People who have lost their fingers but kept the wrist and part of the palm need a working hand for cooking, shopping and desk work, without charging anything. We supply orthopaedic workshops, whose prosthetists measure, fit and service the device. We need a body-powered prosthesis for a partial left hand, with four fingers and a thumb, worked by bending the wrist.

It must open by itself, pinch small things, and let the fingers close round uneven objects and share the load. Wearers also tap phone screens with the index and middle fingers. They must be able to reset the grip away from the workshop, using the other hand. Expect rain, sweat and rinsing under the tap. Workshops renew worn parts with hand tools.

Each unit is made to one wearer's measurements. The reference wearer has a wrist 49 mm wide and 138 mm round, and the limb ends 55 mm beyond the wrist axis. The forearm is 155 mm round at 45 mm behind that axis and 180 mm round at 95 mm.

| Item | Target or limit |
|---|---|
| Volume | 200 a year |
| Wrist axis to longest fingertip | at most 180 mm |
| Reach behind wrist axis | at most 155 mm |
| Mass | at most 400 g |
| Wrist bend to full pinch | at most 35° |
| Pinch | 5 N for at most 2 N m at the wrist |
| Wearer's peak wrist effort | 2.9 N m |
| Sideways wrist freedom | at least 15° each way |
| Largest object | 66 mm drinks can |
| Held object | 0.5 kg |
| Push on the palm | 100 N |
| Push on an open fingertip | 30 N |
| Grip adjustment | steps of at most 3° of wrist |
| Duty | 500 grips a day, two years between overhauls |
| Skin contact | ISO 10993 |

## Design

## What 35° of wrist must do

The wrist is the only source of power, so its stroke and torque are shared among five digits. Cords crossing the back of the wrist about 29 mm above its axis are drawn out of the hand when it bends. Thirty degrees give 15.5 mm of cord. At 2.9 N m the finger cords carry about 100 N together (2.9 / 0.029).

Two load cases size the structure:

- **Palm push.** 100 N acting 55 mm ahead of the wrist is 5.5 N m there, and 6.3 N m at a point 8 mm further back.
- **Fingertip push.** 30 N at the middle fingertip, 76 mm from its knuckle, is 2.3 N m.

## Main choices

| Question | Taken | Rejected |
|---|---|---|
| Cord to index, middle finger and thumb | Doubled: out to the digit and back to the hand | Single: twice the cord pull, an estimated 2.7 N m at the wrist for 5 N of pinch (2 × 1.6 × 5 / 6), over the 2 N m limit |
| Sharing between fingers | Two cords, each serving two fingers, on a swinging balance bar | Four cords on a fixed bar: the first finger to touch stops the wrist for the others |
| Sideways freedom | Arch over the wrist, swivelling under the forearm plate, cords crossing on the swivel axis | Fixed arch: no sideways motion. Cords 10 mm off the axis: 18° would draw 3.1 mm, or 6° of wrist |
| Large pieces | Printed nylon | Moulded halves: a new tool for each wearer's measurements |

## Hinge beside a 49 mm wrist

The arch has a hub on each side, 52 mm apart. That leaves 1.5 mm a side, room for a 1.2 mm silicone skirt that keeps skin out of the hinge. The hand's ears run outside the hubs on 9.8 mm stainless journals. Each journal is drawn steel on steel against a flanged nut, so tightening it does not clamp the ear.

A tooth in each ear meets a lobe on the hub at 10° of backward bend, about 12 mm from the axis. The palm push puts 230 N on each (5.5 / 2 / 0.012). The hub seat, 8 mm in diameter and 3.3 mm long, sees 9 MPa.

The swivel turns 18° each way. Its pad reaches 14.5 mm behind the axis and 10.5 mm ahead to take prying, over a 0.5 mm acetal shim. Two 42 mm cuff bands, at 49 mm centres, hold the plate. The palm push presses the plate's rear onto the arm with about 200 N (100 × 99 / 49) and pulls on the front strap with about 300 N.

## Five digits on one pattern

An aluminium fork stands in the hand, a printed phalanx straddles it, and an aluminium core carries the silicone fingertip. A crossed steel link bends the end joint up to 72° while the knuckle turns 90°. A spring inside the phalanx opens both.

The cord acts 9.4 mm from the knuckle. For a 6 N pinch:

| Joint | Needed at the tip | Given by the cord |
|---|---|---|
| Index, middle knuckle | 3 N × 76 mm + 0.07 N m from the link = 0.30 N m | 2 × 18 N × 9.4 mm = 0.34 N m |
| Thumb base | 6 N × 72 mm + 0.15 N m from the link = 0.58 N m | 2 × 25 N × 9.4 mm = 0.47 N m |
| Wrist | 1.6 N m, estimated with liner friction | 2.9 N m |

The needs are for a force square to the tip. The fingers meet the thumb aslant, which asks less of it; at worst its cord takes 31 N, and the wrist 0.09 N m more. The thumb's cord winds on a 14 mm radius drum on the hub. At 29° of wrist the index and middle finger stand at 37° and the thumb at 22°, and the three tips meet. Ring and little finger share one undoubled cord, close to 76°, and hold a handle.

The fingertip push lands on a beak of the fork. The link's pull adds 0.8 N m to the 2.3 N m: 3.1 N m over 8.8 mm is 350 N, on 22 mm² of nylon 16 MPa, against a yield of about 48 MPa.

Rinsing washes grease out, and with dry steel on steel the fingers may stop up to 30° short of open. So each link eye has a PEEK bush, and the spring's front hook turns on a PEEK pin. The rear hook turns less than 3° and stays on steel. The fingertip push puts 243 N on the link (30 × 38 / 4.7), which is 81 MPa on a bush of 2 × 1.5 mm; bearing-grade PEEK takes 100 MPa or more.

## Sharing and setting the grip

The bar's arms are 11 mm for the index pair and 4 mm for the ring pair. When ring and little finger are stopped, the bar swings and passes cord to the others. A stay from the tension wheel stops it swinging the other way, so a pinch has force at once.

The wheel's 10 mm drum moves 1.13 mm of cord a click, with 30 clicks a turn. A loose key pushes it in 2.5 mm to free it. A vented M3 screw sets the thumb's cord separately.

## Materials and processes

| Pieces | Material | Process | What it asks of the shape |
|---|---|---|---|
| Hand body, arch, forearm shell and base, phalanges, wheel, bar, key | PA12 | Powder printing; fitted bores reamed or drilled | Windows to clear powder from the fingers' and thumb's channels |
| Forks, tip cores | Aluminium 6061-T6 | Milling | 1.6 mm inner corners, straight slots |
| Links, thrust washers | Stainless 304 | Laser cutting | Flat outlines; link eyes reamed |
| Sleeves, flanged nuts, link pins | Stainless 303 | Turning | Flats milled on the nuts |
| Link bushes, hook pins | PEEK, bearing grade | Turning | Bushes reamed once they are in the link |
| Springs | Stainless 301 | Coiling | Hooks on the return springs |
| Fingertips, palm pad, inner socket | Silicone | Compression moulding; the socket is poured round its anchors | Undercuts the rubber can stretch over |
| Swivel shim | Acetal | Laser cutting | Flat |
| Bands, straps, tabs, keepers | Fabric | Cutting and sewing | Straps pass through slots in the base |

Bought parts are ISO 2338 dowels, ISO 8751 coiled pins, screws, a lock nut, inserts, strap rings, socket anchors, PTFE tube and cord.

## Cords

There are five, of 0.8 mm polyethylene braid rated at 900 N: one for each finger pair, one for the thumb and two from the wheel. On their way through the hand to the digits, the cords run in 2 × 1 mm PTFE liners with bends of 10 mm radius.

## Assembly and service

1. Press the bushes into each link and ream them, then build each digit. The link's rear pin goes in with the fork pushed forward; once the pivots are in, the phalanx keeps it there.
2. Fit the thumb's adjuster, liners and digits to the hand body. Thread the finger cords and knot the middle finger's end from inside, then fit palm pad and socket.
3. Press the swivel nut into the base and put spring, wheel and bar on it. The cords go through the shell's gate and round the bar's pins before the shell is screwed down from below.
4. Hang the arch on its swivel, then join the hand at the wrist.
5. Tie the index and thumb cords from outside and fit the cuff.

For service, with the cuff off, the shell lifts away while still threaded on its cords. Links and spring hooks run without grease. Worn parts come out with punch, hex keys and spanner; a full renewal is still to be tried.

## Check against the brief

| Target | Verdict |
|---|---|
| 200 a year, made to measure | Met for the printed pieces, which need no tooling; the inner socket needs a mould for each wearer |
| Reference limb | Met: socket 49 mm wide and about 139 mm round at its mouth, reaching 57 mm past the axis; bands 157 and 182 mm round inside |
| Fingertip within 180 mm | Met: 162 mm |
| 155 mm behind the wrist | Met: 139 mm |
| 400 g | Estimated at 295 g; the pieces may add up to nearer 340 g; to be weighed |
| Pinch within 35° | Tips meet at 29°; how far arch and base flex at 5 N must be worked out against the 6° left |
| 5 N for 2 N m | Estimated at 1.6 N m for 6 N; to be tested |
| Peak effort 2.9 N m | Cords: about 200 N, if the thumb takes it all (2.9 / 0.0144), against 900 N, which knots can halve; knots and other pieces to be tested |
| Sideways 15° | Met: 18° each way |
| 66 mm can | Opening about 73 mm; grip to be tested |
| 0.5 kg | 6 N pinch × 2 faces × friction 0.5 = 6 N against 4.9 N; to be tested |
| Palm 100 N | To be tested; yield estimated near 145 N |
| Fingertip 30 N | 16 MPa at the stop; to be tested |
| Steps of 3° | Met: 2.2° (1.13 / 0.52), set by the other hand with the loose key |
| Touchscreen | Conductive silicone on two tips, but nylon and PEEK part them from the wearer's skin; a conducting path must be added, then tested |
| Rain and rinsing | No electrical parts, and no grease to wash out; full opening to be tested wet; sweat can pit the bare aluminium round its steel pins, so anodising must be settled |
| Duty, ISO 10993 | Both to be tested, duty over 365,000 grips; first the return springs' hooks need a fatigue sum, as 11 N bends them at about 1200 MPa |

Known weak spots:

- Under 100 N on the palm, arch and base may flex about 13°. The hand is not for rising from a chair. A wearer who leans on it all the same could fall, so the wearer's instructions must forbid it and give 10 kg (100 N) as the most the palm may bear; the prosthetist goes through this at the fitting. The risk stays open: arch and base must be stiffened, or the buyer asked whether that limit will do.
- Wet fingers may still stop short of open, even with PEEK in the link eyes and under the springs' front hooks. Before release the opening must be tested wet.
- Ring and little finger close no further once the pinch is shut; for a thin handle the wearer sets the wheel five clicks tighter.
- No spring limits an overload in the cords; bar, pins and wheel must be worked out for the peak effort.
- The wrist sleeves have short press seats and rely on washer and nut flange against tilting.
- A wrist wider than 49 mm needs a wider arch and hand.

design.py (build123d, millimetres) builds the pieces and their assembly, and ends with product, the parts list, where each made piece names the folder of its shop programs. Its other words: bodies: what moves as one, the first standing still; joins: how the copies of a body hold; joints: a tree, each at 0 in the pose drawn; after: joints that move first; holds_by: the pair that keeps a setting, or hand, or load; flexible: thin and springy; stops: copies that meet at the end of a range; loops: pins that close a linkage; couples: gears, screws, belts and cables; springs: their two ends; cables: drawn only; order: each copy with the way it comes from, and how far; show: about six seconds of the product at work; stands: false if it is held, hung or bolted down; beside: lies by the product; in_place: wound, tied or threaded where it sits; carries: the load of its use; yearly: how many are made in a year; spec: the ratings, loads, sizes and flows of such a product; turn: leaves its place by turning; drives: what moves each axis; tools: tool points with their payload. Part 1 of 2:

FILE: design.py
"""Wrist-driven prosthesis for a partial left hand.

Bending the wrist draws a cord out of each digit. It turns the first phalanx, a crossed link curls the
fingertip with it, and a spring inside the phalanx opens the digit again. Index, middle finger and thumb
have doubled cords and meet in a three-point pinch. The fingers hang in pairs on a balance bar in the
forearm, so that they close round what they hold and share its load.
Hand, arch and forearm pieces have their origin in the middle of the wrist axis: x toward the
fingers, y toward the little finger, z out of the back of the hand.
"""
import functools
import math

from build123d import *


# Fits
PRESS, PRESS_PLASTIC, RUN, GAP, LEAD_IN = 0.02, 0.1, 0.2, 0.3, 0.3
PIVOT_D, PIN_D = 2.5, 2  # ISO 2338 dowels, and the smaller pins
PIVOT_SEAT, PIN_SEAT, CROSS_PIN_D = PIVOT_D - PRESS, PIN_D, PIN_D + PRESS  # the seats are reamed in fork and core
PIVOT_BORE, PIN_BORE = 2.7, 2.1  # running holes, reamed in phalanx and link bush
M3_CLEAR, M3_SINK, M4_CLEAR, M4_SINK = 3.4, 6.72, 4.5, 8.96  # ISO 273 holes, ISO 10642 heads

# Cords: pre-stretched polyethylene braid of 900 N, in PTFE tube wherever it turns inside a piece
CORD_D, CORD_HOLE, KNOT_D = 0.8, 1.2, 2.8
LINER_D, LINER_BORE, CHANNEL_D, CHANNEL_R = 2, 1, 2.2, 10
CORD_SLACK = 3  # in the finger cords, wrist straight: set at the wheel, it lets the thumb arrive first

# Digit: origin on the knuckle axis, x along the first phalanx, z out of its back
LONG, SHORT = 38, 33
KNUCKLE_RANGE, MIDDLE_RANGE = 90, 72
BOSS_R, NOSE_R, NOSE_TOP, NOSE_CORNER = 10, 5.7, 6.2, 3
BOSS_W, ROOT_W, WAIST_W, NOSE_W, EDGE_R = 16.6, 16.2, 13, 14.2, 1.8
SCOOPS = [(0.54, 5, 48, 50, 7.3), (0.6, 0, 135, 30, 6.7)]  # share of the length, slope, lean from the back, radius, distance from the axis
FORK_W, CORE_W = 6, 7
CORD_Y, GROOVE_R, GROOVE_W, LOOP_SLOT = 5.5, 9, 1.4, 1.5
GROOVE_START, CORD_LEAVES, CORD_LIES, GROOVE_END = 175, 212, 295, 305  # the cord lies on the groove for more than the knuckle's range
CORD_PIN_R, CORD_PIN_ANGLE, CORD_PIN_L = 7.2, 228, 5
KNOT_WELL_ANGLE, KNOT_WELL_FLOOR = 192, 4  # behind the cord pin, where no cord lies on the groove
LINK_T, LINK_W, EYE_R, BUSH_SEAT = 1.5, 3, 2.5, 3  # the seat is reamed in the link's eyes
CRANK_R, CRANK_ANGLE, LEVER_R, LEVER_ANGLE = 4.5, 35, 5.5, -70  # link pins on fork and core
HOOK_R, HOOK_ANGLE, SPRING_ANCHOR, ANCHOR_PIN_D, ANCHOR_PIN_L = 3.7, 124, (13.2, 5), 1.5, 10
SPRING_D, SPRING_WIRE, SPRING_COILS, HOOK_WRAP, HOOK_REACH = 3.6, 0.55, {LONG: 26, SHORT: 20}, 100, 1.3
SPRING_TENSION = 2.5  # N, wound into the coils
FORK_R, FORK_CHIN, FORK_SLOT, FORK_SLOT_END = 9.5, 5.5, 2, -5.5
BEAK_R, BEAK_ANGLE, BEAK_EDGE, CHIN_ANGLE = 12, 10, 0.4, -40  # the fork's beak is the knuckle's extension stop
ENTRY_OFFSET, BEAK_ROOM = 1.1, (13.1, 2.7)  # the fork is pushed forward to take the crank pin
BOLSTER_FROM, BOLSTER_TO = 112, 142  # where the hood bears on the fork's crown
TANG_END, TANG_TOP, TANG_SCREW = -22, 4.5, -16.5
CORE_R, CORE_LUG = 5.5, 2.7
CORE_SLOTS = [(4, 2.2, -35), (FORK_SLOT, 2.9, 22)]  # for spring and link: width, distance and direction of the floor
CORNER_R = 1.6  # left by the end mill
CAP_START, CAP_DROP, CAP_SLOPE, CAP_BEND = 6, 0.6, 10, 24
# Caps: length, width and height of the tip, length of its dome
CAPS = {"long": (33, 14, 9.6, 8), "ring": (29, 14, 9.6, 8), "short": (27, 13, 9.6, 8), "little": (25, 13, 9.6, 8), "thumb": (29, 15.5, 11, 5)}
CAP_ROOT_H, HEEL_T = 12.4, 1.2  # the heel covers the core's lug
BLADE_NECK, BLADE_BULB, BLADE_SLOPE = 2.2, 2.6, 18  # half heights
BLADES = {"long": 26, "short": 18.5}  # to the middle of the bulb

# Knuckles: name, place, droop, splay, first phalanx, cap, cheek under which the cord arrives
FINGERS = [("index", (88, -31, 9), 7, 0, LONG, "short", 1), ("middle", (88, -13.5, 9.5), 5, 0, LONG, "long", 1),
           ("ring", (88, 4.5, 8), 6, -1, LONG, "ring", -1), ("little", (84, 22.5, 3.5), 2, -3.5, SHORT, "short", -1)]
THUMB_AT, THUMB_SLOPE = (46, -31.5, -47), 38
THUMB_SPLAY, THUMB_ROLL = 3, 16  # it closes toward the gap between index and middle finger

# Hand body: x, thumb side, little-finger side, palm, back, fullness (thumb side, other side, palm), flute depth
HAND_ROWS = [(6, -32, 32, -26, 29, (2, 2.3, 2.3), 0), (20, -33, 32.5, -27, 29.5, (2.1, 2.3, 2.3), 0),
             (34, -35, 33.5, -25, 29.5, (2.4, 2.3, 2.4), 0), (48, -37.5, 34.5, -19, 28.5, (2.6, 2.3, 2.6), 1),
             (62, -39.5, 35.5, -12, 26.5, (3.1, 2.3, 3.2), 3.5), (76, -42, 36, -8, 24.5, (4.6, 2.4, 4), 3),
             (90, -42, 34, -7, 23.5, (5.2, 2.5, 4), 1)]
FLUTES, FLUTE_W = (-0.5, -0.03, 0.52), 0.15  # valleys between the four ribs, in half widths
HAND_MOUTH = [(20, 33), (17.5, 26), (13, 17), (10.5, 0), (11.5, -15), (16, -36)]
HOOD_EDGE = [(83, -46), (87, -10), (80, 40)]
CORINGS = [(-34, 14.5, -6.5, 15.5, 63.5), (-26, -18.5, -5, 13.5, 72), (-8.3, -0.3, -6, 13.5, 72), (9.8, 13.8, -5, 12.5, 71)]  # sides, floor, roof, end
BACK_CORINGS, BACK_CORING, BACK_CORING_AT, BACK_SLOPE = (-12.4, 6.4), (24, 5.6), (50.5, 0, 24), 7  # between the channels
PALM_CORING, PALM_CORING_AT = (10, 40, 4), (0, -8, 3)  # between the pad's studs
BAY_R, BAY_W = 10.7, 18.4
# Each finger's channel: where its liner begins, and the run from its one bend down to the knuckle
CHANNELS = [((19, -11.4, 24.4), 15), ((19.5, -5, 25.8), 16), ((19.5, 1.4, 25.9), 17.5), ((19.5, 5.9, 25.8), 22.5)]
FUNNEL_D, FUNNEL_L, FUNNEL_ANGLE = 1.5, 4, 18  # its throat stops the liner
WINDOWS, WINDOW_L = (20, 36), 8  # along each channel; they open it to the hollow, for clearing the powder
THUMB_CHANNEL, THUMB_LEAVES = [(13.2, -28.2, 10.8), (17.8, -29.3, 9.3), (27, -31.8, 0.3), 16], 270  # three corners and the last run
FIXED_LEAVES, FIXED_RUN, FIXED_POCKETS = 250, 14, (9, 4)  # the fixed ends of the cord of index and middle finger
ADJUSTER_SEAT, ADJUSTER_SPLAY, ADJUSTER_OUT, ADJUSTER_L, ADJUSTER_BOSS, ADJUSTER_ROOM = 21, 10, 4.4, 10, 8, 10  # the fixed end of the thumb's cord
# Thumb mount, along the thumb: x, half width, shift toward the palm's middle, inner side, outer side, fullness, share of the thumb's roll
MOUNT_ROWS = [(-45, 12, 19, -22, -1, 2.2, 0), (-30, 15, 9, -18, 7, 2.4, 0.2), (-15, 13.5, 2, -13, 12, 2.9, 0.7), (0, 12, 0, -11, 13.5, 3.6, 1)]
MOUNT_BLEND, COLLAR_AT, COLLAR_LEAN, COLLAR_W, COLLAR_H = 4, (28, -24, -29), (-14, -16), 1.8, 0.5
MOUNT_CORING = [((23, -13, -10), (9, 9)), ((24, -20, -27), (7.5, 7.5)), ((25, -22, -38), (4, 4))]
RAIL_FROM, RAIL_TO, RAIL_R, RAIL_H = 15, 60, 2.4, 0.8

# Inner socket, outside: x, half width, palm, back; made to measure, here for a wrist 49 wide and 138 round
SOCKET_ROWS = [(1, 27, -20.5, 22), (12, 28.5, -21.5, 23.2), (23, 28.8, -21.5, 23), (34, 29, -19.8, 22), (43, 28.5, -16, 20), (51, 26.5, -11.5, 17.5)]
SOCKET_DOME, SOCKET_WALL, SOCKET_N = 9, 2.5, (2.1, 2.3, 2.3)
SOCKET_BRIM = [(5.3, 30), (5.3, 19), (10.5, 12), (10.5, -12), (2.5, -19), (2.5, -30)]
SKIRT_T, SKIRT_WAIST = 1.2, 1.2  # a thin lip runs on inside the wrist hubs, where the lining is drawn in for it
ROOM_ROWS = [(x, -half, half, z0, z1, SOCKET_N) for x, half, z0, z1 in SOCKET_ROWS[:3]] + [  # the hand body's hollow
    (34, -30, 30, -20.1, 22.1, (2.45, 2.45, 2.35)), (47, -34, 31.5, -14.5, 19.5, (3.6, 3.1, 2.8)), (60.5, -36.3, 32.5, -8.5, 17.5, (4.4, 2.8, 3.2))]
SOCKET_SCREWS, SOCKET_HEAD, SOCKET_SEAT_D = [(25.6, -44.5), (25.6, 32.5), (25.6, 158)], 9.3, 9.6  # x, angle from the back of the hand; head over the lining
ANCHOR_PLATE, ANCHOR_HOLES, ANCHOR_HOLE_D, ANCHOR_FLATS, ANCHOR_L, ANCHOR_COVER = (17, 9, 0.6), 12, 2.5, 7, 3.8, 0.8
PAD_AT, PAD_SLOPE, PAD_SIZE, PAD_T = (50, 6, -18), 23, (34, 40), 2
PAD_STUDS, STUD_D, STUD_L, STUD_NECK, STUD_BARB = (20, 18), 3.5, 2.8, 1.4, 0.6

# Wrist
WRIST_RANGE, WRIST_BACK, WRIST_PINCH = 30, 10, 29
HUB_R, HUB_IN, ARCH_OUT, WASHER_T, WASHER_D, EAR_OUT, EAR_R = 9, 26, 30.5, 1, 16, 36.5, 10
EAR_IN = ARCH_OUT + WASHER_T + GAP / 2
EAR_ROWS = [(HUB_IN, 46, 12), (33, 21, 10.7), (EAR_OUT, 12, EAR_R)]  # y, reach toward the fingers, half height
SHOULDER_X, LOBE_R, LOBE_START, LOBE_END = 10, 15, 60, 135  # the front of each hub's lobe stops the hand going back
ARCH_TOP, ARCH_N, ARCH_INSIDE = 28, 2.5, [(-25, 21.8, 2.1), (5, 23, 2.5)]  # x, height, fullness: roomier where the socket passes under it
ARCH_REAR = [(-7, -4), (-14, 8), (-18, 24)]
ARCH_FRONT = [(1.2, 30), (1, 16), (3, 6)]
SLEEVE_D, SLEEVE_FLANGE_D, SLEEVE_FLANGE = 10, 15, 1.5
SPIGOT_SEAT = 8  # reamed in the hubs and the base
SPIGOT_D, WASHER_BORE = SPIGOT_SEAT + PRESS_PLASTIC / 2, SPIGOT_SEAT + RUN
HUB_NUT_D, HUB_NUT_L, HUB_NUT_FLANGE_D, HUB_NUT_FLANGE, HUB_NUT_FLATS = 6, 4, 13, 1.2, 10  # its barrel goes into the sleeve
THUMB_DRUM_R, THUMB_DRUM_Y, THUMB_KNOT = 14, -28.2, (-5.8, 11.2)  # the thumb's cord wraps the lobe

# Forearm
SWIVEL_X, SWIVEL_ANGLE, SWIVEL_RANGE = -8, 16, 18
STOP_Y, STOP_W, STOP_L, STOP_ROOT = 15, 10, 14, (5, 1.5)  # lugs under the base, which the back of the arch meets
SWIVEL_PAD_R, SWIVEL_NOSE_R, SWIVEL_TOP, SWIVEL_TAIL_T = 14.5, 10.5, 28.4, 4.5
SWIVEL_D, SWIVEL_FLANGE_D, SWIVEL_L, SHIM_T, SHIM_TAB = 8.5, 16, 6.5, 0.5, (16.6, 9)
NUT_L, NUT_FLANGE_D, NUT_FLANGE, NUT_FLATS = 4, 16, 1.5, 12
BASE_FOOT = SWIVEL_TOP + SHIM_T + RUN
DECK_TOP, LIP_R, LIP_W, LIP_TOP = BASE_FOOT + NUT_L + NUT_FLANGE, 9.7, 2.6, 35.9  # the cords pass over the nut and down over a round lip
# Balance bar: its pivot, and the arms of index and middle finger and of ring and little finger
BAR_AT, BAR_ARMS, BAR_W, BAR_H, BAR_SLIT, BAR_WEB = (-33, 3.4), (-11, 4), 5.6, 6, 2, 2.6
BAR_REST, BAR_SWING, BAR_TRAVEL, GUIDE_PIN_L, BAR_SEAT = 15, 60, (-8, 3), 8, PIN_D - PRESS_PLASTIC / 2
LANE_W, LANE_FLOOR, LANE_FRONT, LANE_REAR, LANE_ROOF_W = 22, 31.8, -28, -52, 16  # the bar's room
GIRDER = [(5, 0), (-18, 0), (-18, 6), (LANE_FRONT, LANE_W / 2), (LANE_REAR, LANE_W / 2), (-64, 16), (-64, 19), (-50, 14.5), (-38, 15), (-28, 19), (5, 19)]  # carries the swivel back to the cuff
CROWN_X, CROWN_Z, CROWN_R, CROSS_R, SHELL_T = -46, 42.5, 500, 44, 2
SHELL_PLAN = [(8, 0), (6, 10), (-1, 16), (-28, 21.5), (-60, 25.5), (-88, 28), (-119, 24.5), (-135, 13), (-139, 0)]
BASE_PLAN = [(3.5, 0), (1.5, 8), (-6, 14), (-28, 19.5), (-60, 24), (-85, 26), (-106, 22.5), (-118, 12), (-120, 0)]
BASE_Z, BASE_R, BASE_T, BASE_RIM, BASE_STEP = 25.5, 60, 2, 1.3, -25
SHELL_SCREWS, SHELL_SEAT, SHELL_BOSS_R = [(-66, -17), (-66, 17), (-110, 0)], 30.7, 4
CORD_GATE, GATE_POST_D, CORD_FAN = 3, 4, 48  # the finger cords cross the swivel's axis in an eye of two posts and a sill
SILL_CLEAR = 0.6  # over the tip of the swivel's screw
WHEEL_X, WHEEL_D, WHEEL_FOOT, WHEEL_TOP, WHEEL_PUSH = -66, 21, 29.5, 41.5, 2.5
DISH_D, DISH_DEPTH = 27, 0.8
WHEEL_FLANGE_D, WHEEL_FLANGE_T, DRUM_D, DRUM_H = 15, 1.5, 10, 4
DOGS, DOG_D, DOG_W, DOG_H, DOG_POINT, TOOTH_POINT = 30, 25, 1, 1, 0.6, 0.8  # square flanks, pointed ends
KNOT_Z, KNOT_ANGLES = 8.4, (24, 156, 204, 336)  # pockets for the cords' knots
DRUM_TOP = WHEEL_FOOT + WHEEL_FLANGE_T + DRUM_H
WHEEL_SPRING_D, WHEEL_SPRING_WIRE, WHEEL_SPRING_L, WHEEL_SPRING_FREE = 6, 0.6, 8, 11.5
KEY_SLOT, KEY_BOW = (3.4, 14, 3.5), (24, 20)

# Cuff
BAND_XS, BAND_RS, BAND_W, BAND_T = (-44, -93), (27, 31), 42, 2  # for a forearm 155 and 180 round
BAND_SWINGS = (5.5, -5)
STRAP_W, STRAP_T, STRAP_EDGES = 20, 1, (16, 20)  # half width of the floor that each strap rides over
BEAD_R = 1.3  # rounds the edge of each strap slot
RING_WIRE, RING_SPAN, RING_W, RING_ANGLE = 2, 8, 23, 215
KEEPER_W, KEEPER_L, KEEPER_ANGLE, TAB_ANGLE, TAB_R, BAND_GAP = 8, 37, 12, -4, 5, 3
HOOK_TAB_FROM, HOOK_TAB_ARC = -118, 100

ROLL, PITCH, LIFT = -43.4, -6.5, 32.3
KEY_AT = (60, 75, 0)

CRANK = Vector(CRANK_R, 0).rotate(Axis.Z, CRANK_ANGLE)
ENTRY = Vector(CRANK_R + ENTRY_OFFSET, 0).rotate(Axis.Z, CRANK_ANGLE)
LEVER = Vector(LEVER_R, 0).rotate(Axis.Z, LEVER_ANGLE)
HOOK = Vector(HOOK_R, 0).rotate(Axis.Z, HOOK_ANGLE)
CORD_PIN = Vector(CORD_PIN_R, 0).rotate(Axis.Z, CORD_PIN_ANGLE)
CORD_R, BIGHT_R = GROOVE_R + CORD_D / 2, (PIN_D + CORD_D) / 2
CORD_EYE = Vector(SWIVEL_X, 0, LIP_TOP + CORD_D / 2)
KNOT_WELL = Vector(KNOT_WELL_FLOOR + KNOT_D / 2, 0).rotate(Axis.Z, KNOT_WELL_ANGLE)
LOW = (Align.CENTER, Align.CENTER, Align.MIN)
HIGH = (Align.CENTER, Align.CENTER, Align.MAX)


def polar(r, angle):
    return Vector(r, 0).rotate(Axis.Z, angle)


def side(point, y=0):
    """A point of a side profile, in space."""
    point = Vector(point)
    return Vector(point.X, y, point.Y)


def across(y):
    """The side plane at y; its normal is -y."""
    return Plane.XZ.offset(-y)


def section(x, y0, y1, z0, z1, n, flute=0, count=24):
    """A full oval across x. n: 2 is an ellipse, 5 nearly square."""
    powers, points = n if isinstance(n, tuple) else (n, n, n), []
    for k in range(count):
        s, c = math.sin(math.tau * (k + 0.5) / count), -math.cos(math.tau * (k + 0.5) / count)
        power = powers[2] if c < 0 else powers[s > 0]
        r = (abs(s) ** power + abs(c) ** power) ** (-1 / power)
        dip = flute * sum(math.exp(-((r * s - u) / FLUTE_W) ** 2) for u in FLUTES) if c > 0 else 0
        points.append(Vector(x, (y0 + y1 + (y1 - y0) * r * s) / 2, (z0 + z1 + (z1 - z0) * r * c) / 2 - dip))
    return Wire([Edge.make_spline(points, periodic=True, parameters=list(range(count + 1)))])


DOME = [(math.sin(math.radians(a)), math.cos(math.radians(a))) for a in (20, 38, 54, 68, 78, 85)]  # advance, size


def bends(corners):
    """Where the arc at each corner of a cord's way begins and ends, with the cord's headings there."""
    arcs = []
    for before, corner, after in zip(corners, corners[1:], corners[2:]):
        into, out = (corner - before).normalized(), (after - corner).normalized()
        tangent = CHANNEL_R * math.tan(math.radians(into.get_angle(out)) / 2)
        arcs.append(((corner - into * tangent, into), (corner + out * tangent, out)))
    return arcs


def pipe(corners, outer, bore=0):
    """A channel, or the liner in it."""
    with BuildPart() as part:
        with BuildLine() as path:
            start = corners[0]
            for (begin, heading), (end, _) in bends(corners):
                Line(start, begin)
                TangentArc(begin, end, tangent=heading)
                start = end
            Line(start, corners[-1])
        with BuildSketch(Plane(corners[0], z_dir=corners[1] - corners[0])):
            Circle(outer / 2)
            if bore:
                Circle(bore / 2, mode=Mode.SUBTRACT)
        sweep(path=path.wire())
    return part.part


# ---------------------------------------------------------------- digits

LOOP = Plane(side(polar(CORD_R, GROOVE_END)), (0, -1, 0), -side(polar(1, GROOVE_END))).location


def leaving(angle, run, cheek):
    """A point of the cord, a run beyond where it leaves a cheek's groove."""
    return side(polar(CORD_R, angle) + polar(run, angle - 90), cheek * CORD_Y)


def loop_seat():
    """The half turn that leads the cord from one cheek's groove to the other's; its liner snaps in through the slot."""
    with BuildPart() as part:
        with BuildSketch(Plane.XZ):
            with Locations((CORD_Y, 0)):
                Circle(CHANNEL_D / 2)
                Rectangle(LOOP_SLOT, 2 * CHANNEL_D, align=(Align.CENTER, Align.MAX))
        revolve(axis=Axis.Z, revolution_arc=180)
    return part.part


def phalanx(length):
    """First phalanx: two cheeks at each end, and a tunnel between them for link and spring."""
    with BuildPart() as part:
        with BuildSketch(Plane.XZ):
            with BuildLine():
                corner = Vector(length + NOSE_R - NOSE_CORNER, NOSE_TOP - NOSE_CORNER)
                up = math.degrees(math.atan2(corner.Y, corner.X) + math.acos((BOSS_R - NOSE_CORNER) / corner.length))
                boss = CenterArc((0, 0), BOSS_R, up, 300 - up)
                nose = CenterArc(corner, NOSE_CORNER, up, -up)
                chin = CenterArc((length, 0), NOSE_R, 0, -80)
                Line(boss @ 0, nose @ 0)
                Line(nose @ 1, chin @ 0)
                Spline(chin @ 1, (length / 2, -6.6), boss @ 1, tangents=(chin % 1, -(boss % 1)))
            make_face()
        extrude(amount=ROOT_W, both=True)
        with BuildSketch():
            with BuildLine():
                flank = Spline((3, ROOT_W / 2), (0.56 * length, WAIST_W / 2), (length - 1, NOSE_W / 2), tangents=((1, 0), (1, 0)))
                Line((-2 * BOSS_R, ROOT_W / 2), flank @ 0)
                Line(flank @ 1, (length + BOSS_R, NOSE_W / 2))
                mirror(about=Plane.XZ)
                for x, wide in ((-2 * BOSS_R, ROOT_W), (length + BOSS_R, NOSE_W)):
                    Line((x, -wide / 2), (x, wide / 2))
            make_face()
        extrude(amount=2 * BOSS_R, both=True, mode=Mode.INTERSECT)
        fillet(part.edges().filter_by(lambda e: abs(e.center().Y) > CORE_W / 2), EDGE_R)
        with BuildSketch(Plane.XZ):
            Circle(BOSS_R - EDGE_R - GAP)
        extrude(amount=BOSS_W / 2, both=True)
        # Scoops that narrow the back and the underside at the waist
        for share, slope, lean, radius, distance in SCOOPS:
            with Locations(*[Pos(share * length, 0, 0) * Rot(0, slope, 0) * Rot(hand * lean, 0, 0) * Pos(0, 0, radius + distance) * Rot(90, 0, 0) for hand in (1, -1)]):
                Cylinder(radius, 2 * ROOT_W, mode=Mode.SUBTRACT)
        # Slots for fork and core; the ledge stops extension, the heel flexion
        with BuildSketch(Plane.XZ):
            with BuildLine():
                ledge = FORK_CHIN + GAP
                heel = (FORK_CHIN, -math.sqrt(ledge ** 2 - FORK_CHIN ** 2))
                crown = CenterArc((0, 0), BEAK_R + GAP, 19, 25)
                Polyline(crown @ 1, ((crown @ 1).X, 12), (-12, 12), (-12, -12), (FORK_CHIN, -12), heel)
                RadiusArc(heel, (ledge, 0), -ledge)
                Polyline((ledge, 0), (BEAK_ROOM[0], 0), BEAK_ROOM, crown @ 0)
            make_face()
        extrude(amount=FORK_W / 2 + GAP, both=True, mode=Mode.SUBTRACT)
        with BuildSketch(Plane.XZ):
            with Locations((length, 0)):
                Circle(CORE_R + GAP)
                Polygon((-4.9, 9), (-4.9, 2), (-8, -1), (-12, -10), (8, -10), (8, 9), align=None)
        extrude(amount=CORE_W / 2 + GAP, both=True, mode=Mode.SUBTRACT)
        with BuildSketch(Plane.XZ):  # lane of the link
            Polygon((4, -1.6), (length - 8, -6), (length - 2, -6), (length - 2, 3), (4, 6), align=None)
        extrude(amount=LINK_T / 2 + GAP, both=True, mode=Mode.SUBTRACT)
        with BuildSketch(Plane.XZ):  # lane of the spring
            Polygon((6, 2.4), (length - 2, 0.4), (length - 2, 5.85), (6, 7.4), align=None)
        extrude(amount=SPRING_D / 2 + GAP, both=True, mode=Mode.SUBTRACT)
        # Cord groove and anchor in either cheek: a tied cord passes under the cord pin, and its knot lies in the well behind
        with BuildSketch(across(CORD_Y), across(-CORD_Y)):
            Polygon((0, 0), *[polar(2 * BOSS_R, a) for a in (GROOVE_START, (GROOVE_START + GROOVE_END) / 2, GROOVE_END)], align=None)
            Circle(GROOVE_R, mode=Mode.SUBTRACT)
            with Locations(polar(CORD_PIN_R + 2, CORD_PIN_ANGLE)):
                SlotCenterToCenter(4, PIN_D + 2 * (CORD_D + GAP), rotation=CORD_PIN_ANGLE)
            SlotCenterPoint((CORD_PIN + KNOT_WELL) / 2, KNOT_WELL, 3 * CORD_D)
        extrude(amount=GROOVE_W / 2, both=True, mode=Mode.SUBTRACT)
        with Locations(*[Plane(side(polar(KNOT_WELL_FLOOR, KNOT_WELL_ANGLE), cheek * (CORD_Y + RUN)), z_dir=side(KNOT_WELL)) for cheek in (1, -1)]):
            Cylinder((KNOT_D + RUN) / 2, BOSS_R, align=LOW, mode=Mode.SUBTRACT)
        add(LOOP * loop_seat(), mode=Mode.SUBTRACT)
        with BuildSketch(Plane.XZ):
            with Locations(SPRING_ANCHOR):  # right through, so that the pin can be punched out
                Circle(ANCHOR_PIN_D / 2)
            with Locations((0, 0), (length, 0)):
                Circle(PIVOT_BORE / 2)
            with Locations(CORD_PIN):
                Circle(PIN_SEAT / 2)
        extrude(amount=ROOT_W, both=True, mode=Mode.SUBTRACT)
        # Ways for the crank pin and for the punch that drives it out; they lie outside its path, so that the cheeks keep it in
        for d, hand in ((PIN_D + GAP, 1), (PIN_D - GAP, -1)):
            with BuildSketch(Plane.XZ):
                with Locations(ENTRY):
                    Circle(d / 2)
            extrude(amount=hand * ROOT_W, mode=Mode.SUBTRACT)
    return part.part


def make_long_phalanx():
    return phalanx(LONG)


def make_short_phalanx():
    return phalanx(SHORT)


def fork_outline():
    with BuildSketch() as outline:
        with BuildLine():
            neck = (-math.sqrt(FORK_R ** 2 - TANG_TOP ** 2), TANG_TOP)
            beak = CenterArc((0, 0), BEAK_R, 0, BEAK_ANGLE)
            brow = Line(beak @ 1, polar(FORK_R, BEAK_ANGLE + math.degrees(math.acos(FORK_R / BEAK_R))))
            RadiusArc(brow @ 1, neck, -FORK_R)
            Polyline(neck, (TANG_END, TANG_TOP), (TANG_END, -FORK_CHIN), (0, -FORK_CHIN))
            chin = CenterArc((0, 0), FORK_CHIN, -90, 90 + CHIN_ANGLE)
            throat = ((chin @ 1).X, 0)
            Polyline(chin @ 1, throat, beak @ 0)
        make_face()
        fillet([outline.vertices().sort_by_distance(p)[0] for p in (neck, throat, beak @ 1)], CORNER_R)
        fillet(outline.vertices().sort_by_distance(beak @ 0)[0], BEAK_EDGE)
        chamfer(outline.vertices().group_by(Axis.X)[0], 2 * LEAD_IN)
    return outline.sketch


def make_knuckle_fork():
    """Stands in the hand body by its tang, and carries the knuckle pin and the fixed end of the link."""
    with BuildPart() as part:
        extrude(Plane.XZ * fork_outline(), amount=FORK_W / 2, both=True)
        with Locations((FORK_SLOT_END, 0, 0)):
            Box(2 * FORK_R, FORK_SLOT, 3 * FORK_R, align=(Align.MIN, Align.CENTER, Align.CENTER), mode=Mode.SUBTRACT)
        with BuildSketch(Plane.XZ):
            Circle(PIVOT_SEAT / 2)
            with Locations(CRANK):
                Circle(PIN_SEAT / 2)
        extrude(amount=FORK_W, both=True, mode=Mode.SUBTRACT)
        with Locations((TANG_SCREW, 0, 0)):
            Hole(3 / 2)  # M3
    return part.part


def blade_end(cap):
    return Vector(CAP_START, -CAP_DROP) + polar(BLADES[cap], -BLADE_SLOPE)


LUG_REAR, LUG_FRONT = LEVER_ANGLE - math.degrees(math.acos((CORE_R - CORE_LUG) / LEVER_R)), -60


def core_outline(cap):
    """Head, spring ear, link lug and a blade whose bulb keeps the cap on."""
    root, ear_r = Vector(CAP_START, -CAP_DROP), CORE_R - HOOK.Y
    with BuildSketch() as outline:
        with BuildLine():
            behind = 2 * HOOK_ANGLE - 90
            spring_ear = CenterArc(HOOK, ear_r, 90, behind - 90)
            head = CenterArc((0, 0), CORE_R, behind, 360 + LUG_REAR - behind)
            lug = CenterArc(LEVER, CORE_LUG, LUG_REAR, LUG_FRONT - LUG_REAR)
            Line(spring_ear @ 1, head @ 0)
            Line(head @ 1, lug @ 0)
            rise = PolarLine(lug @ 1, CAP_START - (lug @ 1).X, LUG_FRONT + 90, length_mode=LengthMode.HORIZONTAL)
            Polyline(rise @ 1, (CAP_START, CORE_R), spring_ear @ 0)
        make_face()
        fillet(outline.vertices().group_by(Axis.X)[-1], 0.6)
        SlotCenterPoint((root + blade_end(cap)) / 2 - polar(1, -BLADE_SLOPE), blade_end(cap), 2 * BLADE_NECK)
        with Locations(blade_end(cap)):
            Circle(BLADE_BULB)
        fillet(outline.vertices().sort_by_distance(root)[:2], CORNER_R)
        fillet(outline.vertices().sort_by_distance(blade_end(cap) - polar(BLADE_BULB, -BLADE_SLOPE))[:2], 2 * CORNER_R)
    return outline.sketch


def core(cap):
    """Metal core of the end phalanx."""
    with BuildPart() as part:
        extrude(Plane.XZ * core_outline(cap), amount=CORE_W / 2, both=True)
        for wide, floor, angle in CORE_SLOTS:
            with Locations(Rot(0, -angle, 0) * Pos(floor, 0, 0)):
                Box(3 * CORE_R, wide, 5 * CORE_R, align=(Align.MAX, Align.CENTER, Align.CENTER), mode=Mode.SUBTRACT)
        with BuildSketch(Plane.XZ):
            Circle(PIVOT_SEAT / 2)
            with Locations(LEVER, HOOK):
                Circle(PIN_SEAT / 2)
        extrude(amount=CORE_W, both=True, mode=Mode.SUBTRACT)
    return part.part


def make_long_core():
    return core("long")


def make_short_core():
    return core("short")


def cap_body(kind):
    """The fingertip's outside: ovals along an arc, closed by a dome."""
    length, width, tip_h, dome_l = CAPS[kind]
    spine = Edge.make_tangent_arc(side((CAP_START, -CAP_DROP)), side(polar(1, -CAP_SLOPE)),
                                  side(Vector(CAP_START, -CAP_DROP) + polar(length, -CAP_SLOPE - CAP_BEND / 2)))
    shank = length - dome_l
    rows = [(shank * k / 7, 1) for k in range(8)] + [(shank + dome_l * ahead, size) for ahead, size in DOME]
    ovals = []
    for run, size in rows:
        along = run / length
        w, h = size * (NOSE_W + (width - NOSE_W) * along) / 2, size * (CAP_ROOT_H + (tip_h - CAP_ROOT_H) * along) / 2
        ovals.append(Pos(spine @ along) * Rot(0, (CAP_SLOPE + CAP_BEND) * along, 0) * section(0, -w, w, -h, h, 2.8 - 0.7 * along, count=16))
    return Solid.make_loft(ovals)


def cap_pocket(kind):
    """The core's blade, a little thinner, so that the cap is stretched on."""
    with BuildPart() as part:
        extrude(Plane.XZ * core_outline("long" if kind == "long" else "short"), amount=(CORE_W - PRESS_PLASTIC) / 2, both=True)
    return part.part


def heel_slit():
    """Room for the link."""
    with BuildPart() as part:
        with Locations((LEVER.X + LINK_W / 2, 0, 0)):
            Box(4 * CORE_R, LINK_T + 2 * GAP, 4 * CORE_R, align=(Align.MAX, Align.CENTER, Align.CENTER))
    return part.part


def cap_heel():
    """Runs back over the lug, where a can or a handle bears."""
    with BuildPart() as part:
        with BuildSketch(Plane.XZ):
            with BuildLine():
                sole = CenterArc(LEVER, CORE_LUG + HEEL_T, LUG_REAR + 4, -86 - LUG_REAR)
                run = PolarLine(sole @ 1, 2 * CAP_START, direction=sole % 1)
                Polyline(run @ 1, (CAP_START, -CORE_R + 1), LEVER, sole @ 0)
            make_face()
        extrude(amount=CORE_W / 2 - PRESS_PLASTIC, both=True)
        add(heel_slit(), mode=Mode.SUBTRACT)
    return part.part


def cap(kind):
    with BuildPart() as part:
        add(cap_body(kind))
        add(cap_heel())
        add(cap_pocket(kind), mode=Mode.SUBTRACT)
    return part.part


def make_long_cap():
    return cap("long")


def make_ring_cap():
    return cap("ring")


def make_short_cap():
    return cap("short")


def make_little_cap():
    return cap("little")


def make_thumb_cap():
    return cap("thumb")


def link_span(length):
    return Vector(length, 0) + LEVER - CRANK


def link_outline(length):
    span = link_span(length).length
    with BuildSketch() as outline:
        Rectangle(span, LINK_W, align=(Align.MIN, Align.CENTER))
        with Locations((0, 0), (span, 0)):
            Circle(EYE_R)
        fillet(outline.vertices().filter_by(lambda v: 0 < v.X < span), 1)
    return outline.sketch


def link(length):
    with BuildPart() as part:
        extrude(link_outline(length), amount=LINK_T)
        with Locations((0, 0, LINK_T), (link_span(length).length, 0, LINK_T)):
            CounterSinkHole(BUSH_SEAT / 2, (BUSH_SEAT + LEAD_IN) / 2, counter_sink_angle=90)
    return part.part


def make_long_link():
    return link(LONG)


def make_short_link():
    return link(SHORT)


def cross_pin(length):
    """Pressed in chamfer first, flush with both cheeks; the phalanx then covers both its ends."""
    with BuildPart() as part:
        Cylinder(CROSS_PIN_D / 2, length, align=LOW)
        chamfer(part.edges().sort_by(Axis.Z)[-1], LEAD_IN)
    return part.part


def make_crank_pin():
    return cross_pin(FORK_W)


def make_core_pin():
    return cross_pin(CORE_W)


def make_hook_pin():
    """The spring's front hook turns on it without grease."""
    return cross_pin(CORE_W)


def make_link_bush():
    """Lines a link's eye, which then runs without grease."""
    return tube(BUSH_SEAT + PRESS_PLASTIC / 2, PIN_BORE, LINK_T)


def tube(outer, inner, length):
    with BuildPart() as part:
        with BuildSketch():
            Circle(outer / 2)
            Circle(inner / 2, mode=Mode.SUBTRACT)
        extrude(amount=length)
    return part.part


def spring_span(length):
    return Vector(length, 0) + HOOK - Vector(SPRING_ANCHOR)


def spring_length(length):
    """Over the loops, which go round the far sides of both pins, with the digit open."""
    return round(spring_span(length).length + (ANCHOR_PIN_D + CROSS_PIN_D) / 2 + 2 * SPRING_WIRE, 2)


def spring_free(length):
    return round((SPRING_COILS[length] + 1) * SPRING_WIRE + 2 * (SPRING_D - SPRING_WIRE) + HOOK_REACH, 1)


def return_spring(length):
    fitted, mean = spring_length(length), SPRING_D - SPRING_WIRE
    with BuildPart() as part:
        add(Pos(0, 0, mean) * tube(SPRING_D, mean - SPRING_WIRE, fitted - 2 * mean - HOOK_REACH))
        for end, reach in ((Plane.XZ, 0), (Plane((0, 0, fitted), (1, 0, 0), (0, 1, 0)), HOOK_REACH)):
            with BuildLine(end) as path:
                hook = CenterArc((0, SPRING_D / 2), mean / 2, 180, 90 + HOOK_WRAP)
                Line((-mean / 2, mean + SPRING_WIRE + reach), hook @ 0)
            with BuildSketch(Plane(path.wire() @ 0, z_dir=path.wire() % 0)):
                Circle((SPRING_WIRE - PRESS) / 2)
            sweep(path=path.wire())
    return part.part


def make_long_spring():
    return return_spring(LONG)


def make_short_spring():
    return return_spring(SHORT)


# ---------------------------------------------------------------- hand

MOUNT = Pos(THUMB_AT) * Rot(0, THUMB_SLOPE, 0)
THUMB = MOUNT * Rot(0, 0, -THUMB_SPLAY) * Rot(180 - THUMB_ROLL, 0, 0)
ADJUSTER = THUMB * Pos(leaving(THUMB_LEAVES, 0, 1)) * Rot(0, 0, -ADJUSTER_SPLAY) * Rot(0, -90, 0) * Pos(0, 0, ADJUSTER_SEAT)
PALM = Pos(PAD_AT) * Rot(0, -PAD_SLOPE, 0)
DIGITS = [(name, Pos(at) * Rot(0, 0, splay) * Rot(0, droop, 0), *rest) for name, at, droop, splay, *rest in FINGERS] + [("thumb", THUMB, LONG, "thumb", -1)]


def spot(place, point):
    return (place * Pos(point)).position


def way(place, direction):
    return spot(place, direction) - place.position


@functools.cache
def hand_skin(grow=0):
    return Solid.make_loft([section(x, y0 - grow, y1 + grow, z0 - grow, z1 + grow, n, flute, 56) for x, y0, y1, z0, z1, n, flute in HAND_ROWS])


@functools.cache
def socket_body(wall=0):
    """The socket's outside, or with a wall the room for the limb."""
    rows = [(x, half - wall - SKIRT_WAIST * (wall > 0 and x == SOCKET_ROWS[1][0]), z0 + wall, z1 - wall) for x, half, z0, z1 in SOCKET_ROWS]
    x, half, z0, z1 = rows[-1]
    mid, high = (z0 + z1) / 2, (z1 - z0) / 2
    rows += [(x + (SOCKET_DOME - wall) * ahead, half * size, mid - high * size, mid + high * size) for ahead, size in DOME[1:]]
    return Solid.make_loft([section(x, -half, half, z0, z1, SOCKET_N) for x, half, z0, z1 in rows])


def meets(body, start, direction):
    """Where a line from inside leaves a body, and the normal there."""
    return max(body.find_intersection_points(Axis(start, direction)), key=lambda hit: hit[0].dot(Vector(direction)))


@functools.cache
def socket_fixings():
    """The place of each socket screw's axis on the lining, square to it, with x toward the fingers."""
    hits = [meets(socket_body(SOCKET_WALL), (x, 0, 0), Vector(0, 0, 1).rotate(Axis.X, -angle)) for x, angle in SOCKET_SCREWS]
    return [Plane(point, Vector(1, 0, 0) - normal * normal.X, normal).location for point, normal in hits]


def stud_feet():
    """Where the pad's studs enter the palm, in the pad's frame."""
    return [meets(PALM.inverse() * hand_skin(), (i * PAD_STUDS[0] / 2, j * PAD_STUDS[1] / 2, 10), (0, 0, -1))[0] for i in (1, -1) for j in (1, -1)]


def cord_way(k):
    """Corners of a cord's channel, from the wrist to the knuckle."""
    _, place, _, _, cheek = DIGITS[k]
    if k < len(FINGERS):
        *corners, run, angle = *CHANNELS[k], CORD_LEAVES
    else:
        *corners, run, angle = *THUMB_CHANNEL, THUMB_LEAVES
    return [*map(Vector, corners), spot(place, leaving(angle, run, cheek)), spot(place, leaving(angle, 0, cheek))]


def liner_way(k):
    """The liner ends at the wall of the bay, where the knuckle's boss shuts it in."""
    *corners, end = cord_way(k)
    return [*corners, end + (corners[-1] - end).normalized() * math.sqrt(BAY_R ** 2 - (CORD_R - LINER_D / 2) ** 2)]


def ear(hand):
    """A wrist ear that flares into the side of the shell; the tooth inside it meets the hub's lobe."""
    with BuildPart() as part:
        for y, reach, half in EAR_ROWS:
            with BuildSketch(across(hand * y)):
                with Locations(((reach - EAR_R) / 2, 0)):
                    Ellipse((reach + EAR_R) / 2, half, rotation=180)
        loft()
        with BuildSketch(Plane.XZ):
            with Locations((SHOULDER_X, 0)):
                Rectangle(4 * EAR_R, 4 * EAR_R, align=(Align.MAX, Align.CENTER))
            Polygon((0, 0), (2 * LOBE_R, 0), polar(2 * LOBE_R, LOBE_START - WRIST_BACK), align=None, mode=Mode.SUBTRACT)
            Circle(HUB_R + GAP)
        extrude(amount=EAR_IN, both=True, mode=Mode.SUBTRACT)
    return part.part


def mount(grow=0):
    return MOUNT * Solid.make_loft([Rot(180 - share * THUMB_ROLL, 0, 0) * section(x, -shift - half - grow, half - shift + grow, z0 - grow, z1 + grow, n)
                                    for x, half, shift, z0, z1, n, share in MOUNT_ROWS])


def collar():
    """The raised band round the root of the thumb's mount."""
    with BuildPart() as part:
        with Locations(Pos(COLLAR_AT) * Rot(*COLLAR_LEAN, 0)):
            Box(60, 60, COLLAR_W)
        add(mount(COLLAR_H), mode=Mode.INTERSECT)
    return part.part


def rail():
    """The slim rib that runs forward from the wrist ear on the little-finger side."""
    line = [meets(hand_skin(), (RAIL_FROM + (RAIL_TO - RAIL_FROM) * k / 2, 0, 0), (0, 1, 0))[0] - Vector(0, RAIL_R - RAIL_H, 0) for k in range(3)]
    with BuildPart() as part:
        with BuildLine() as path:
            Spline(line)
        with BuildSketch(Plane(line[0], z_dir=path.wire() % 0)):
            Circle(RAIL_R)
        sweep(path=path.wire())
        with Locations(Pos(line[-1]) * Rot(0, 0, -90)):
            Sphere(RAIL_R + 0.5)
    return part.part

def make_hand_body():
    with BuildPart() as part:
        add(hand_skin())
        add(mount())
        skin, cone = part.faces().filter_by(GeomType.BSPLINE).sort_by(SortBy.AREA)[:-3:-1]
        fillet([edge for edge in cone.edges() if edge in skin.edges()], MOUNT_BLEND)
        fillet(part.faces().sort_by_distance(THUMB_AT)[0].edges(), 1)
        with BuildSketch(Plane.XZ):  # mouth toward the wrist
            with BuildLine():
                Spline(HAND_MOUTH)
                Polyline(HAND_MOUTH[-1], (-10, HAND_MOUTH[-1][1]), (-10, HAND_MOUTH[0][1]), HAND_MOUTH[0])
            make_face()
        extrude(amount=50, both=True, mode=Mode.SUBTRACT)
        fillet(part.faces().sort_by(Axis.X)[0].outer_wire().edges(), 1.5)
        with BuildSketch():  # edge of the hood over the knuckles
            with BuildLine():
                ThreePointArc(HOOD_EDGE)
                Polyline(HOOD_EDGE[-1], (100, HOOD_EDGE[-1][1]), (100, HOOD_EDGE[0][1]), HOOD_EDGE[0])
            make_face()
        extrude(amount=30, both=True, mode=Mode.SUBTRACT)
        fillet(part.faces().sort_by(Axis.X)[-1].edges(), 1)
        add(rail())
        add(collar())
        with Locations(ADJUSTER):
            Cylinder(ADJUSTER_BOSS / 2, ADJUSTER_SEAT - BAY_R + 1, align=HIGH)
            Cylinder(ADJUSTER_ROOM / 2, 2 * ADJUSTER_L, align=LOW, mode=Mode.SUBTRACT)
        for hand in (1, -1):
            add(ear(hand))
            with Locations(Plane((0, hand * EAR_OUT, 0), z_dir=(0, hand, 0))):
                CounterBoreHole(SLEEVE_D / 2, SLEEVE_FLANGE_D / 2 + GAP, SLEEVE_FLANGE + GAP / 2, depth=EAR_OUT - ARCH_OUT)
        add(Solid.make_loft([section(*row) for row in ROOM_ROWS]), mode=Mode.SUBTRACT)
        for centre, radii in MOUNT_CORING:
            with BuildSketch(Plane(origin=centre)):
                Ellipse(*radii)
        loft(mode=Mode.SUBTRACT)
        for y0, y1, z0, z1, end in CORINGS:  # behind and between the forks
            with BuildSketch(Plane.YZ.offset(end)):
                with Locations(((y0 + y1) / 2, (z0 + z1) / 2)):
                    RectangleRounded(y1 - y0, z1 - z0, min(y1 - y0, z1 - z0) / 3)
            extrude(amount=SOCKET_ROWS[-1][0] - end, mode=Mode.SUBTRACT)
        with BuildSketch(Plane(Pos(BACK_CORING_AT) * Rot(0, BACK_SLOPE, 0))):
            with Locations(*[(0, y) for y in BACK_CORINGS]):
                SlotOverall(*BACK_CORING)
        extrude(amount=-12, mode=Mode.SUBTRACT)
        with BuildSketch(Plane(PALM * Pos(PALM_CORING_AT))):
            RectangleRounded(*PALM_CORING)
        extrude(amount=12, mode=Mode.SUBTRACT)
        # A bay, a pocket and a screw for each digit, and its cord's channel
        for k, (name, place, *_) in enumerate(DIGITS):
            y0, y1 = (-BAY_W if name in ("index", "thumb") else -BAY_W / 2), (BAY_W if name in ("little", "thumb") else BAY_W / 2)
            with BuildSketch(Plane(place * across(y1).location)):
                with BuildLine():
                    CenterArc((0, 0), BAY_R, 90, 90)
                    Polyline((-BAY_R, 0), (-BAY_R, -2 * BAY_R), (BAY_R, -2 * BAY_R), (BAY_R, BAY_R), (0, BAY_R))
                make_face()
            extrude(amount=y1 - y0, mode=Mode.SUBTRACT)
            with BuildSketch(Plane(place * Plane.XZ.location)):
                Circle(BAY_R + GAP)
                Circle(FORK_R + RUN / 2, mode=Mode.SUBTRACT)
                Polygon((0, 0), polar(2 * BAY_R, BOLSTER_FROM), polar(2 * BAY_R, BOLSTER_TO), align=None, mode=Mode.INTERSECT)
            extrude(amount=(FORK_W - GAP) / 2, both=True)
            for x, ease in ((TANG_END, 0.1), (-BAY_R - 1, 0.1), (-BAY_R + 2, 1.3)):
                with BuildSketch(Plane(place * Plane.YZ.offset(x).location)):
                    with Locations((0, (TANG_TOP - FORK_CHIN) / 2)):
                        Rectangle(FORK_W + 2 * ease, TANG_TOP + FORK_CHIN + 2 * ease)
            loft(ruled=True, mode=Mode.SUBTRACT)
            with Locations(fork_screw(k)):
                Cylinder(3.1, 16, align=LOW, mode=Mode.SUBTRACT)
                Cylinder(M3_CLEAR / 2, 8, align=HIGH, mode=Mode.SUBTRACT)
            first, second, *rest = cord_way(k)
            add(pipe(cord_way(k), CHANNEL_D), mode=Mode.SUBTRACT)
            with Locations(Plane(first, z_dir=first - second)):
                Cone(FUNNEL_D / 2, FUNNEL_D / 2 + FUNNEL_L * math.tan(math.radians(FUNNEL_ANGLE)), FUNNEL_L, align=LOW, mode=Mode.SUBTRACT)
            if name == "thumb":
                windows = [((a + b) / 2, b - a, Vector(0, 1, 0)) for a, b in ((second, rest[0]), rest[:2])]
            else:
                windows = [(first + (second - first).normalized() * run, second - first, Vector(0, 0, -1)) for run in WINDOWS]
            with Locations(*[Plane(at, along, along.cross(inward).cross(along)) for at, along, inward in windows]):
                Box(WINDOW_L, LOOP_SLOT, 2 * WINDOW_L, align=LOW, mode=Mode.SUBTRACT)
        # The fixed ends of the doubled cords: the index's knot pocket opens to the outside, the middle finger's to the hollow; the thumb has its adjuster
        for (_, place, _, _, cheek), depth in zip(DIGITS, FIXED_POCKETS):
            groove, knot = (spot(place, leaving(FIXED_LEAVES, run, -cheek)) for run in (0, FIXED_RUN))
            with Locations(Plane(groove, z_dir=knot - groove)):
                Cylinder(CORD_HOLE / 2, FIXED_RUN, align=LOW, mode=Mode.SUBTRACT)
            with Locations(Plane(knot + Vector(0, KNOT_D / 2, 0), z_dir=(0, -1, 0))):
                Cylinder(KNOT_D / 2, depth, align=LOW, mode=Mode.SUBTRACT)
        with Locations(ADJUSTER):
            Cylinder(4 / 2, 4, align=HIGH, mode=Mode.SUBTRACT)  # M3 insert
            Cylinder(M3_CLEAR / 2, ADJUSTER_SEAT - BAY_R + 1, align=HIGH, mode=Mode.SUBTRACT)
        # Each socket screw's seat, and the groove from the mouth in which its anchor slides and cannot turn
        for place in socket_fixings():
            with Locations(place * Pos(0, 0, SOCKET_HEAD)):
                Cone(SOCKET_SEAT_D / 2 + 3, SOCKET_SEAT_D / 2, 3.5, align=HIGH)
                CounterSinkHole(M4_CLEAR / 2, M4_SINK / 2, depth=SOCKET_HEAD, counter_sink_angle=90)
            roof, wide = place * Pos(0, 0, ANCHOR_COVER + ANCHOR_L), ANCHOR_FLATS + GAP
            with BuildSketch(Plane(roof)):
                nut = RegularPolygon(wide / 2, 6, major_radius=False)
                Rectangle(nut.radius + GAP, wide, align=(Align.MAX, Align.CENTER))
            extrude(amount=-ANCHOR_L, mode=Mode.SUBTRACT)
            with BuildSketch(Plane(roof * Plane.YZ.offset(-nut.radius - GAP).location)):
                Rectangle(wide, ANCHOR_L, align=(Align.CENTER, Align.MAX))
            extrude(amount=place.position.X - SHOULDER_X, dir=(-1, 0, 0), mode=Mode.SUBTRACT)
        with Locations(*[PALM * Pos(foot) * Pos(0, 0, STUD_NECK) for foot in stud_feet()]):
            Cylinder(STUD_D / 2, 2 * STUD_NECK, align=HIGH, mode=Mode.SUBTRACT)
            Cylinder(STUD_D / 2 + STUD_BARB + GAP, STUD_L - STUD_NECK + GAP, align=LOW, mode=Mode.SUBTRACT)
    return part.part


def fork_screw(k):
    """The fingers' screws go in from the palm, the thumb's from the outside of its mount."""
    name, place, *_ = DIGITS[k]
    return place * (Pos(TANG_SCREW, 0, TANG_TOP + 3) if name == "thumb" else Pos(TANG_SCREW, 0, -FORK_CHIN - 3) * Rot(180, 0, 0))


def anchors():
    """The room that the three anchors take, with their threads plugged."""
    with BuildPart() as part:
        with Locations(*[place * Pos(0, 0, ANCHOR_COVER) for place in socket_fixings()]):
            add(anchor_blank())
    return part.part


def make_inner_socket():
    """The anchors' plates lie within its wall, so that only silicone meets the skin."""
    with BuildPart() as part:
        add(socket_body())
        add(socket_body(SOCKET_WALL), mode=Mode.SUBTRACT)
        add(socket_trim(EAR_OUT), mode=Mode.SUBTRACT)
        add(anchors(), mode=Mode.SUBTRACT)
    return part.part


def socket_trim(reach):
    """All that lies behind the brim. The wall is scalloped round the wrist hubs; the skirt runs on inside them and keeps the skin out of the hinge."""
    with BuildPart() as part:
        with BuildSketch(Plane.XZ) as trim:
            Polygon(*SOCKET_BRIM[::-1], (-15, SOCKET_BRIM[0][1]), (-15, SOCKET_BRIM[-1][1]), align=None)
            fillet(trim.vertices().filter_by(lambda v: abs(v.Y) < SOCKET_BRIM[0][1] - 1), 5)
        extrude(amount=reach, both=True)
        with BuildPart(mode=Mode.SUBTRACT):
            add(socket_body(SOCKET_WALL - SKIRT_T))
            split(bisect_by=Plane.YZ.offset(SOCKET_BRIM[-1][0]))
    return part.part


def pad_body():
    """The pad's outside, running on into the hand."""
    with BuildPart() as part:
        with BuildSketch():
            RectangleRounded(*PAD_SIZE, 9)
        extrude(amount=12, both=True)
        add(PALM.inverse() * hand_skin(PAD_T), mode=Mode.INTERSECT)
    return part.part


def pad_studs():
    with BuildPart() as part:
        with Locations(*[foot + Vector(0, 0, STUD_NECK) for foot in stud_feet()]):
            Cylinder(STUD_D / 2, STUD_NECK + PAD_T / 2, align=HIGH)
            Cone(STUD_D / 2 + STUD_BARB, STUD_D / 2 - LEAD_IN, STUD_L - STUD_NECK, align=LOW)
    return part.part


def make_palm_pad():
    with BuildPart() as part:
        add(pad_body())
        add(PALM.inverse() * hand_skin(), mode=Mode.SUBTRACT)
        add(pad_studs())
    return part.part


# ---------------------------------------------------------------- wrist

def sleeve(flange_d, steps, socket=None):
    """A flanged journal that its screw draws against a nut, steel on steel, so that the joint on it stays free.
    steps: diameter and distance from the flange's face; socket: diameter and depth of the bore for the nut's barrel."""
    with BuildPart() as part:
        for d, length in [(flange_d, SLEEVE_FLANGE), *steps]:
            Cylinder(d / 2, length, align=HIGH)
        chamfer(part.edges().group_by(Axis.Z)[0] + part.edges().group_by(Axis.Z)[-1], LEAD_IN)
        CounterSinkHole(M4_CLEAR / 2, M4_SINK / 2, counter_sink_angle=90)
        if socket:
            with Locations((0, 0, -length)):
                Cylinder(socket[0] / 2, socket[1], align=LOW, mode=Mode.SUBTRACT)
    return part.part


HUB_NUT_SEAT = HUB_IN + HUB_NUT_FLANGE
WRIST_SLEEVE = (SLEEVE_FLANGE_D, [(SLEEVE_D - RUN, EAR_OUT - ARCH_OUT - WASHER_T), (SPIGOT_D, EAR_OUT - HUB_NUT_SEAT)], (HUB_NUT_D, HUB_NUT_L + GAP))
SWIVEL_SLEEVE = (SWIVEL_FLANGE_D, [(SWIVEL_D - RUN, SWIVEL_L)])
WRIST_NUT = (HUB_NUT_D - RUN / 2, HUB_NUT_L, HUB_NUT_FLANGE_D, HUB_NUT_FLANGE, HUB_NUT_FLATS)
SWIVEL_NUT = (SPIGOT_D, NUT_L, NUT_FLANGE_D, NUT_FLANGE, NUT_FLATS)


def make_wrist_sleeve():
    return sleeve(*WRIST_SLEEVE)


def make_swivel_sleeve():
    return sleeve(*SWIVEL_SLEEVE)


def make_thrust_washer():
    """Fast under the sleeve's shoulder: the hub lies between it and the nut's flange, so that the journal cannot tilt."""
    return tube(WASHER_D, WASHER_BORE, WASHER_T)


def nut_flange(d, flats, play=0):
    with BuildSketch() as outline:
        Circle(d / 2 + play)
        Rectangle(2 * d, flats + 2 * play, mode=Mode.INTERSECT)
    return outline.sketch


def flanged_nut(d, length, flange_d, flange, flats):
    """Its flange bears on z = 0, and two flats keep it from turning in its well."""
    with BuildPart() as part:
        Cylinder(d / 2, length, align=LOW)
        Cylinder(flange_d / 2, flange, align=HIGH)
        chamfer(part.edges().group_by(Axis.Z)[0] + part.edges().group_by(Axis.Z)[-1], LEAD_IN)
        Box(2 * flange_d, flats, 3 * length, mode=Mode.INTERSECT)
        Hole(4 / 2)
    return part.part


def make_wrist_nut():
    return flanged_nut(*WRIST_NUT)


def make_swivel_nut():
    return flanged_nut(*SWIVEL_NUT)


def swivel_pad():
    """About the swivel's axis. Its tail takes the prying of the cords' pull."""
    with BuildSketch() as outline:
        Circle(SWIVEL_PAD_R)
        with Locations((SWIVEL_NOSE_R, 0)):
            Rectangle(SWIVEL_PAD_R, 2 * SWIVEL_PAD_R, align=(Align.MIN, Align.CENTER), mode=Mode.SUBTRACT)
        fillet(outline.vertices().group_by(Axis.X)[-1], 5)
    return outline.sketch


def shim_outline():
    """Its tab lies between the base's lugs."""
    with BuildSketch() as outline:
        add(swivel_pad())
        Rectangle(*SHIM_TAB, align=(Align.MAX, Align.CENTER))
    return outline.sketch


def make_swivel_shim():
    with BuildPart() as part:
        extrude(shim_outline(), amount=SHIM_T)
        Hole((SWIVEL_D + GAP) / 2)
    return part.part


def hub_outline():
    """The hub is round below its lobe, so that no gap shuts as the wrist bends; the grip itself ends that stroke."""
    with BuildSketch() as outline:
        with BuildLine():
            lobe = CenterArc((0, 0), LOBE_R, LOBE_START, LOBE_END - LOBE_START)
            rim = CenterArc((0, 0), HUB_R, LOBE_START, -233)
            Line(lobe @ 1, rim @ 1)
            Line(rim @ 0, lobe @ 0)
        make_face()
        fillet(outline.vertices().sort_by_distance(lobe @ 1)[0], 3)
        fillet(outline.vertices().sort_by_distance(lobe @ 0)[0], 0.6)
    return outline.sketch


def make_arch():
    """The yoke over the wrist: a hub at each end, and the forearm's swivel on its crown."""
    with BuildPart() as part:
        half = ARCH_OUT - GAP
        extrude(Face(section(0, -half, half, -ARCH_TOP, ARCH_TOP, ARCH_N)), amount=25, both=True)
        with BuildSketch(Plane.XZ):
            with BuildLine():
                Spline(ARCH_REAR)
                Polyline(ARCH_REAR[-1], (ARCH_REAR[-1][0], ARCH_FRONT[0][1]), ARCH_FRONT[0])
                Spline(ARCH_FRONT)
                Line(ARCH_FRONT[-1], ARCH_REAR[0])
            make_face()
        extrude(amount=EAR_OUT, both=True, mode=Mode.INTERSECT)
        extrude(Pos(SWIVEL_X, 0, SWIVEL_TOP) * swivel_pad(), amount=-SWIVEL_TAIL_T)
        add(Solid.make_loft([section(x, GAP - HUB_IN, HUB_IN - GAP, -high, high, n) for x, high, n in ARCH_INSIDE]), mode=Mode.SUBTRACT)
        for hand in (1, -1):
            extrude(across(hand * (HUB_IN + ARCH_OUT) / 2) * hub_outline(), amount=(ARCH_OUT - HUB_IN) / 2, both=True)
            seat = Plane((0, hand * HUB_NUT_SEAT, 0), (1, 0, 0), (0, hand, 0))  # of the sleeve's spigot and the nut's flange
            with Locations(seat):
                Cylinder(SPIGOT_SEAT / 2, ARCH_OUT - HUB_IN, align=LOW, mode=Mode.SUBTRACT)
            extrude(seat * nut_flange(HUB_NUT_FLANGE_D, HUB_NUT_FLATS, RUN), amount=HUB_IN - ARCH_OUT, mode=Mode.SUBTRACT)
        with Locations(Pos(SWIVEL_X, 0, BASE_FOOT - SWIVEL_L) * Rot(180, 0, 0)):
            CounterBoreHole(SWIVEL_D / 2, SWIVEL_FLANGE_D / 2 + GAP, SLEEVE_FLANGE, depth=SWIVEL_L)
        # Drum, hole and knot pocket of the thumb's cord
        with BuildSketch(across(THUMB_DRUM_Y)):
            with Locations((-GROOVE_W, 0)):
                Rectangle(LOBE_R, LOBE_R + GAP, align=Align.MIN)
            Circle(THUMB_DRUM_R, mode=Mode.SUBTRACT)
        extrude(amount=GROOVE_W / 2, both=True, mode=Mode.SUBTRACT)
        knot = side(THUMB_KNOT, THUMB_DRUM_Y)
        with Locations(Plane(knot, z_dir=THUMB_DRUM_TOP - knot)):
            Cylinder(CORD_HOLE / 2, (THUMB_DRUM_TOP - knot).length + 1, align=LOW, mode=Mode.SUBTRACT)
        with Locations(Plane(knot + Vector(0, KNOT_D / 2, 0), z_dir=(0, -1, 0))):
            Cylinder(KNOT_D / 2, 2 * KNOT_D, align=LOW, mode=Mode.SUBTRACT)
    return part.part


THUMB_DRUM_TOP = Vector(0, THUMB_DRUM_Y, THUMB_DRUM_R + CORD_D / 2)


# ---------------------------------------------------------------- forearm

def plan(half, inset=0):
    with BuildSketch() as outline:
        with BuildLine():
            Spline(*half, *[(x, -y) for x, y in half[-2:0:-1]], periodic=True)
        make_face()
    if not inset:
        return outline.sketch
    middle, reach = (half[0][0] + half[-1][0]) / 2, (half[0][0] - half[-1][0]) / 2
    return plan([(x - inset * ((x - middle) / reach) ** 3, max(y - inset, 0)) for x, y in half])


def dome(under=0):
    """All that lies below the shell's crown, or a distance under it."""
    with BuildPart() as part:
        for ahead in (-95, 0, 95):
            with BuildSketch(Plane.YZ.offset(CROWN_X + ahead)):
                with BuildLine():
                    crown = CenterArc((0, CROWN_Z - CROSS_R - ahead ** 2 / (2 * CROWN_R)), CROSS_R - under, 10, 160)
                    Line(crown @ 1, crown @ 0)
                make_face()
        loft()
    return part.part
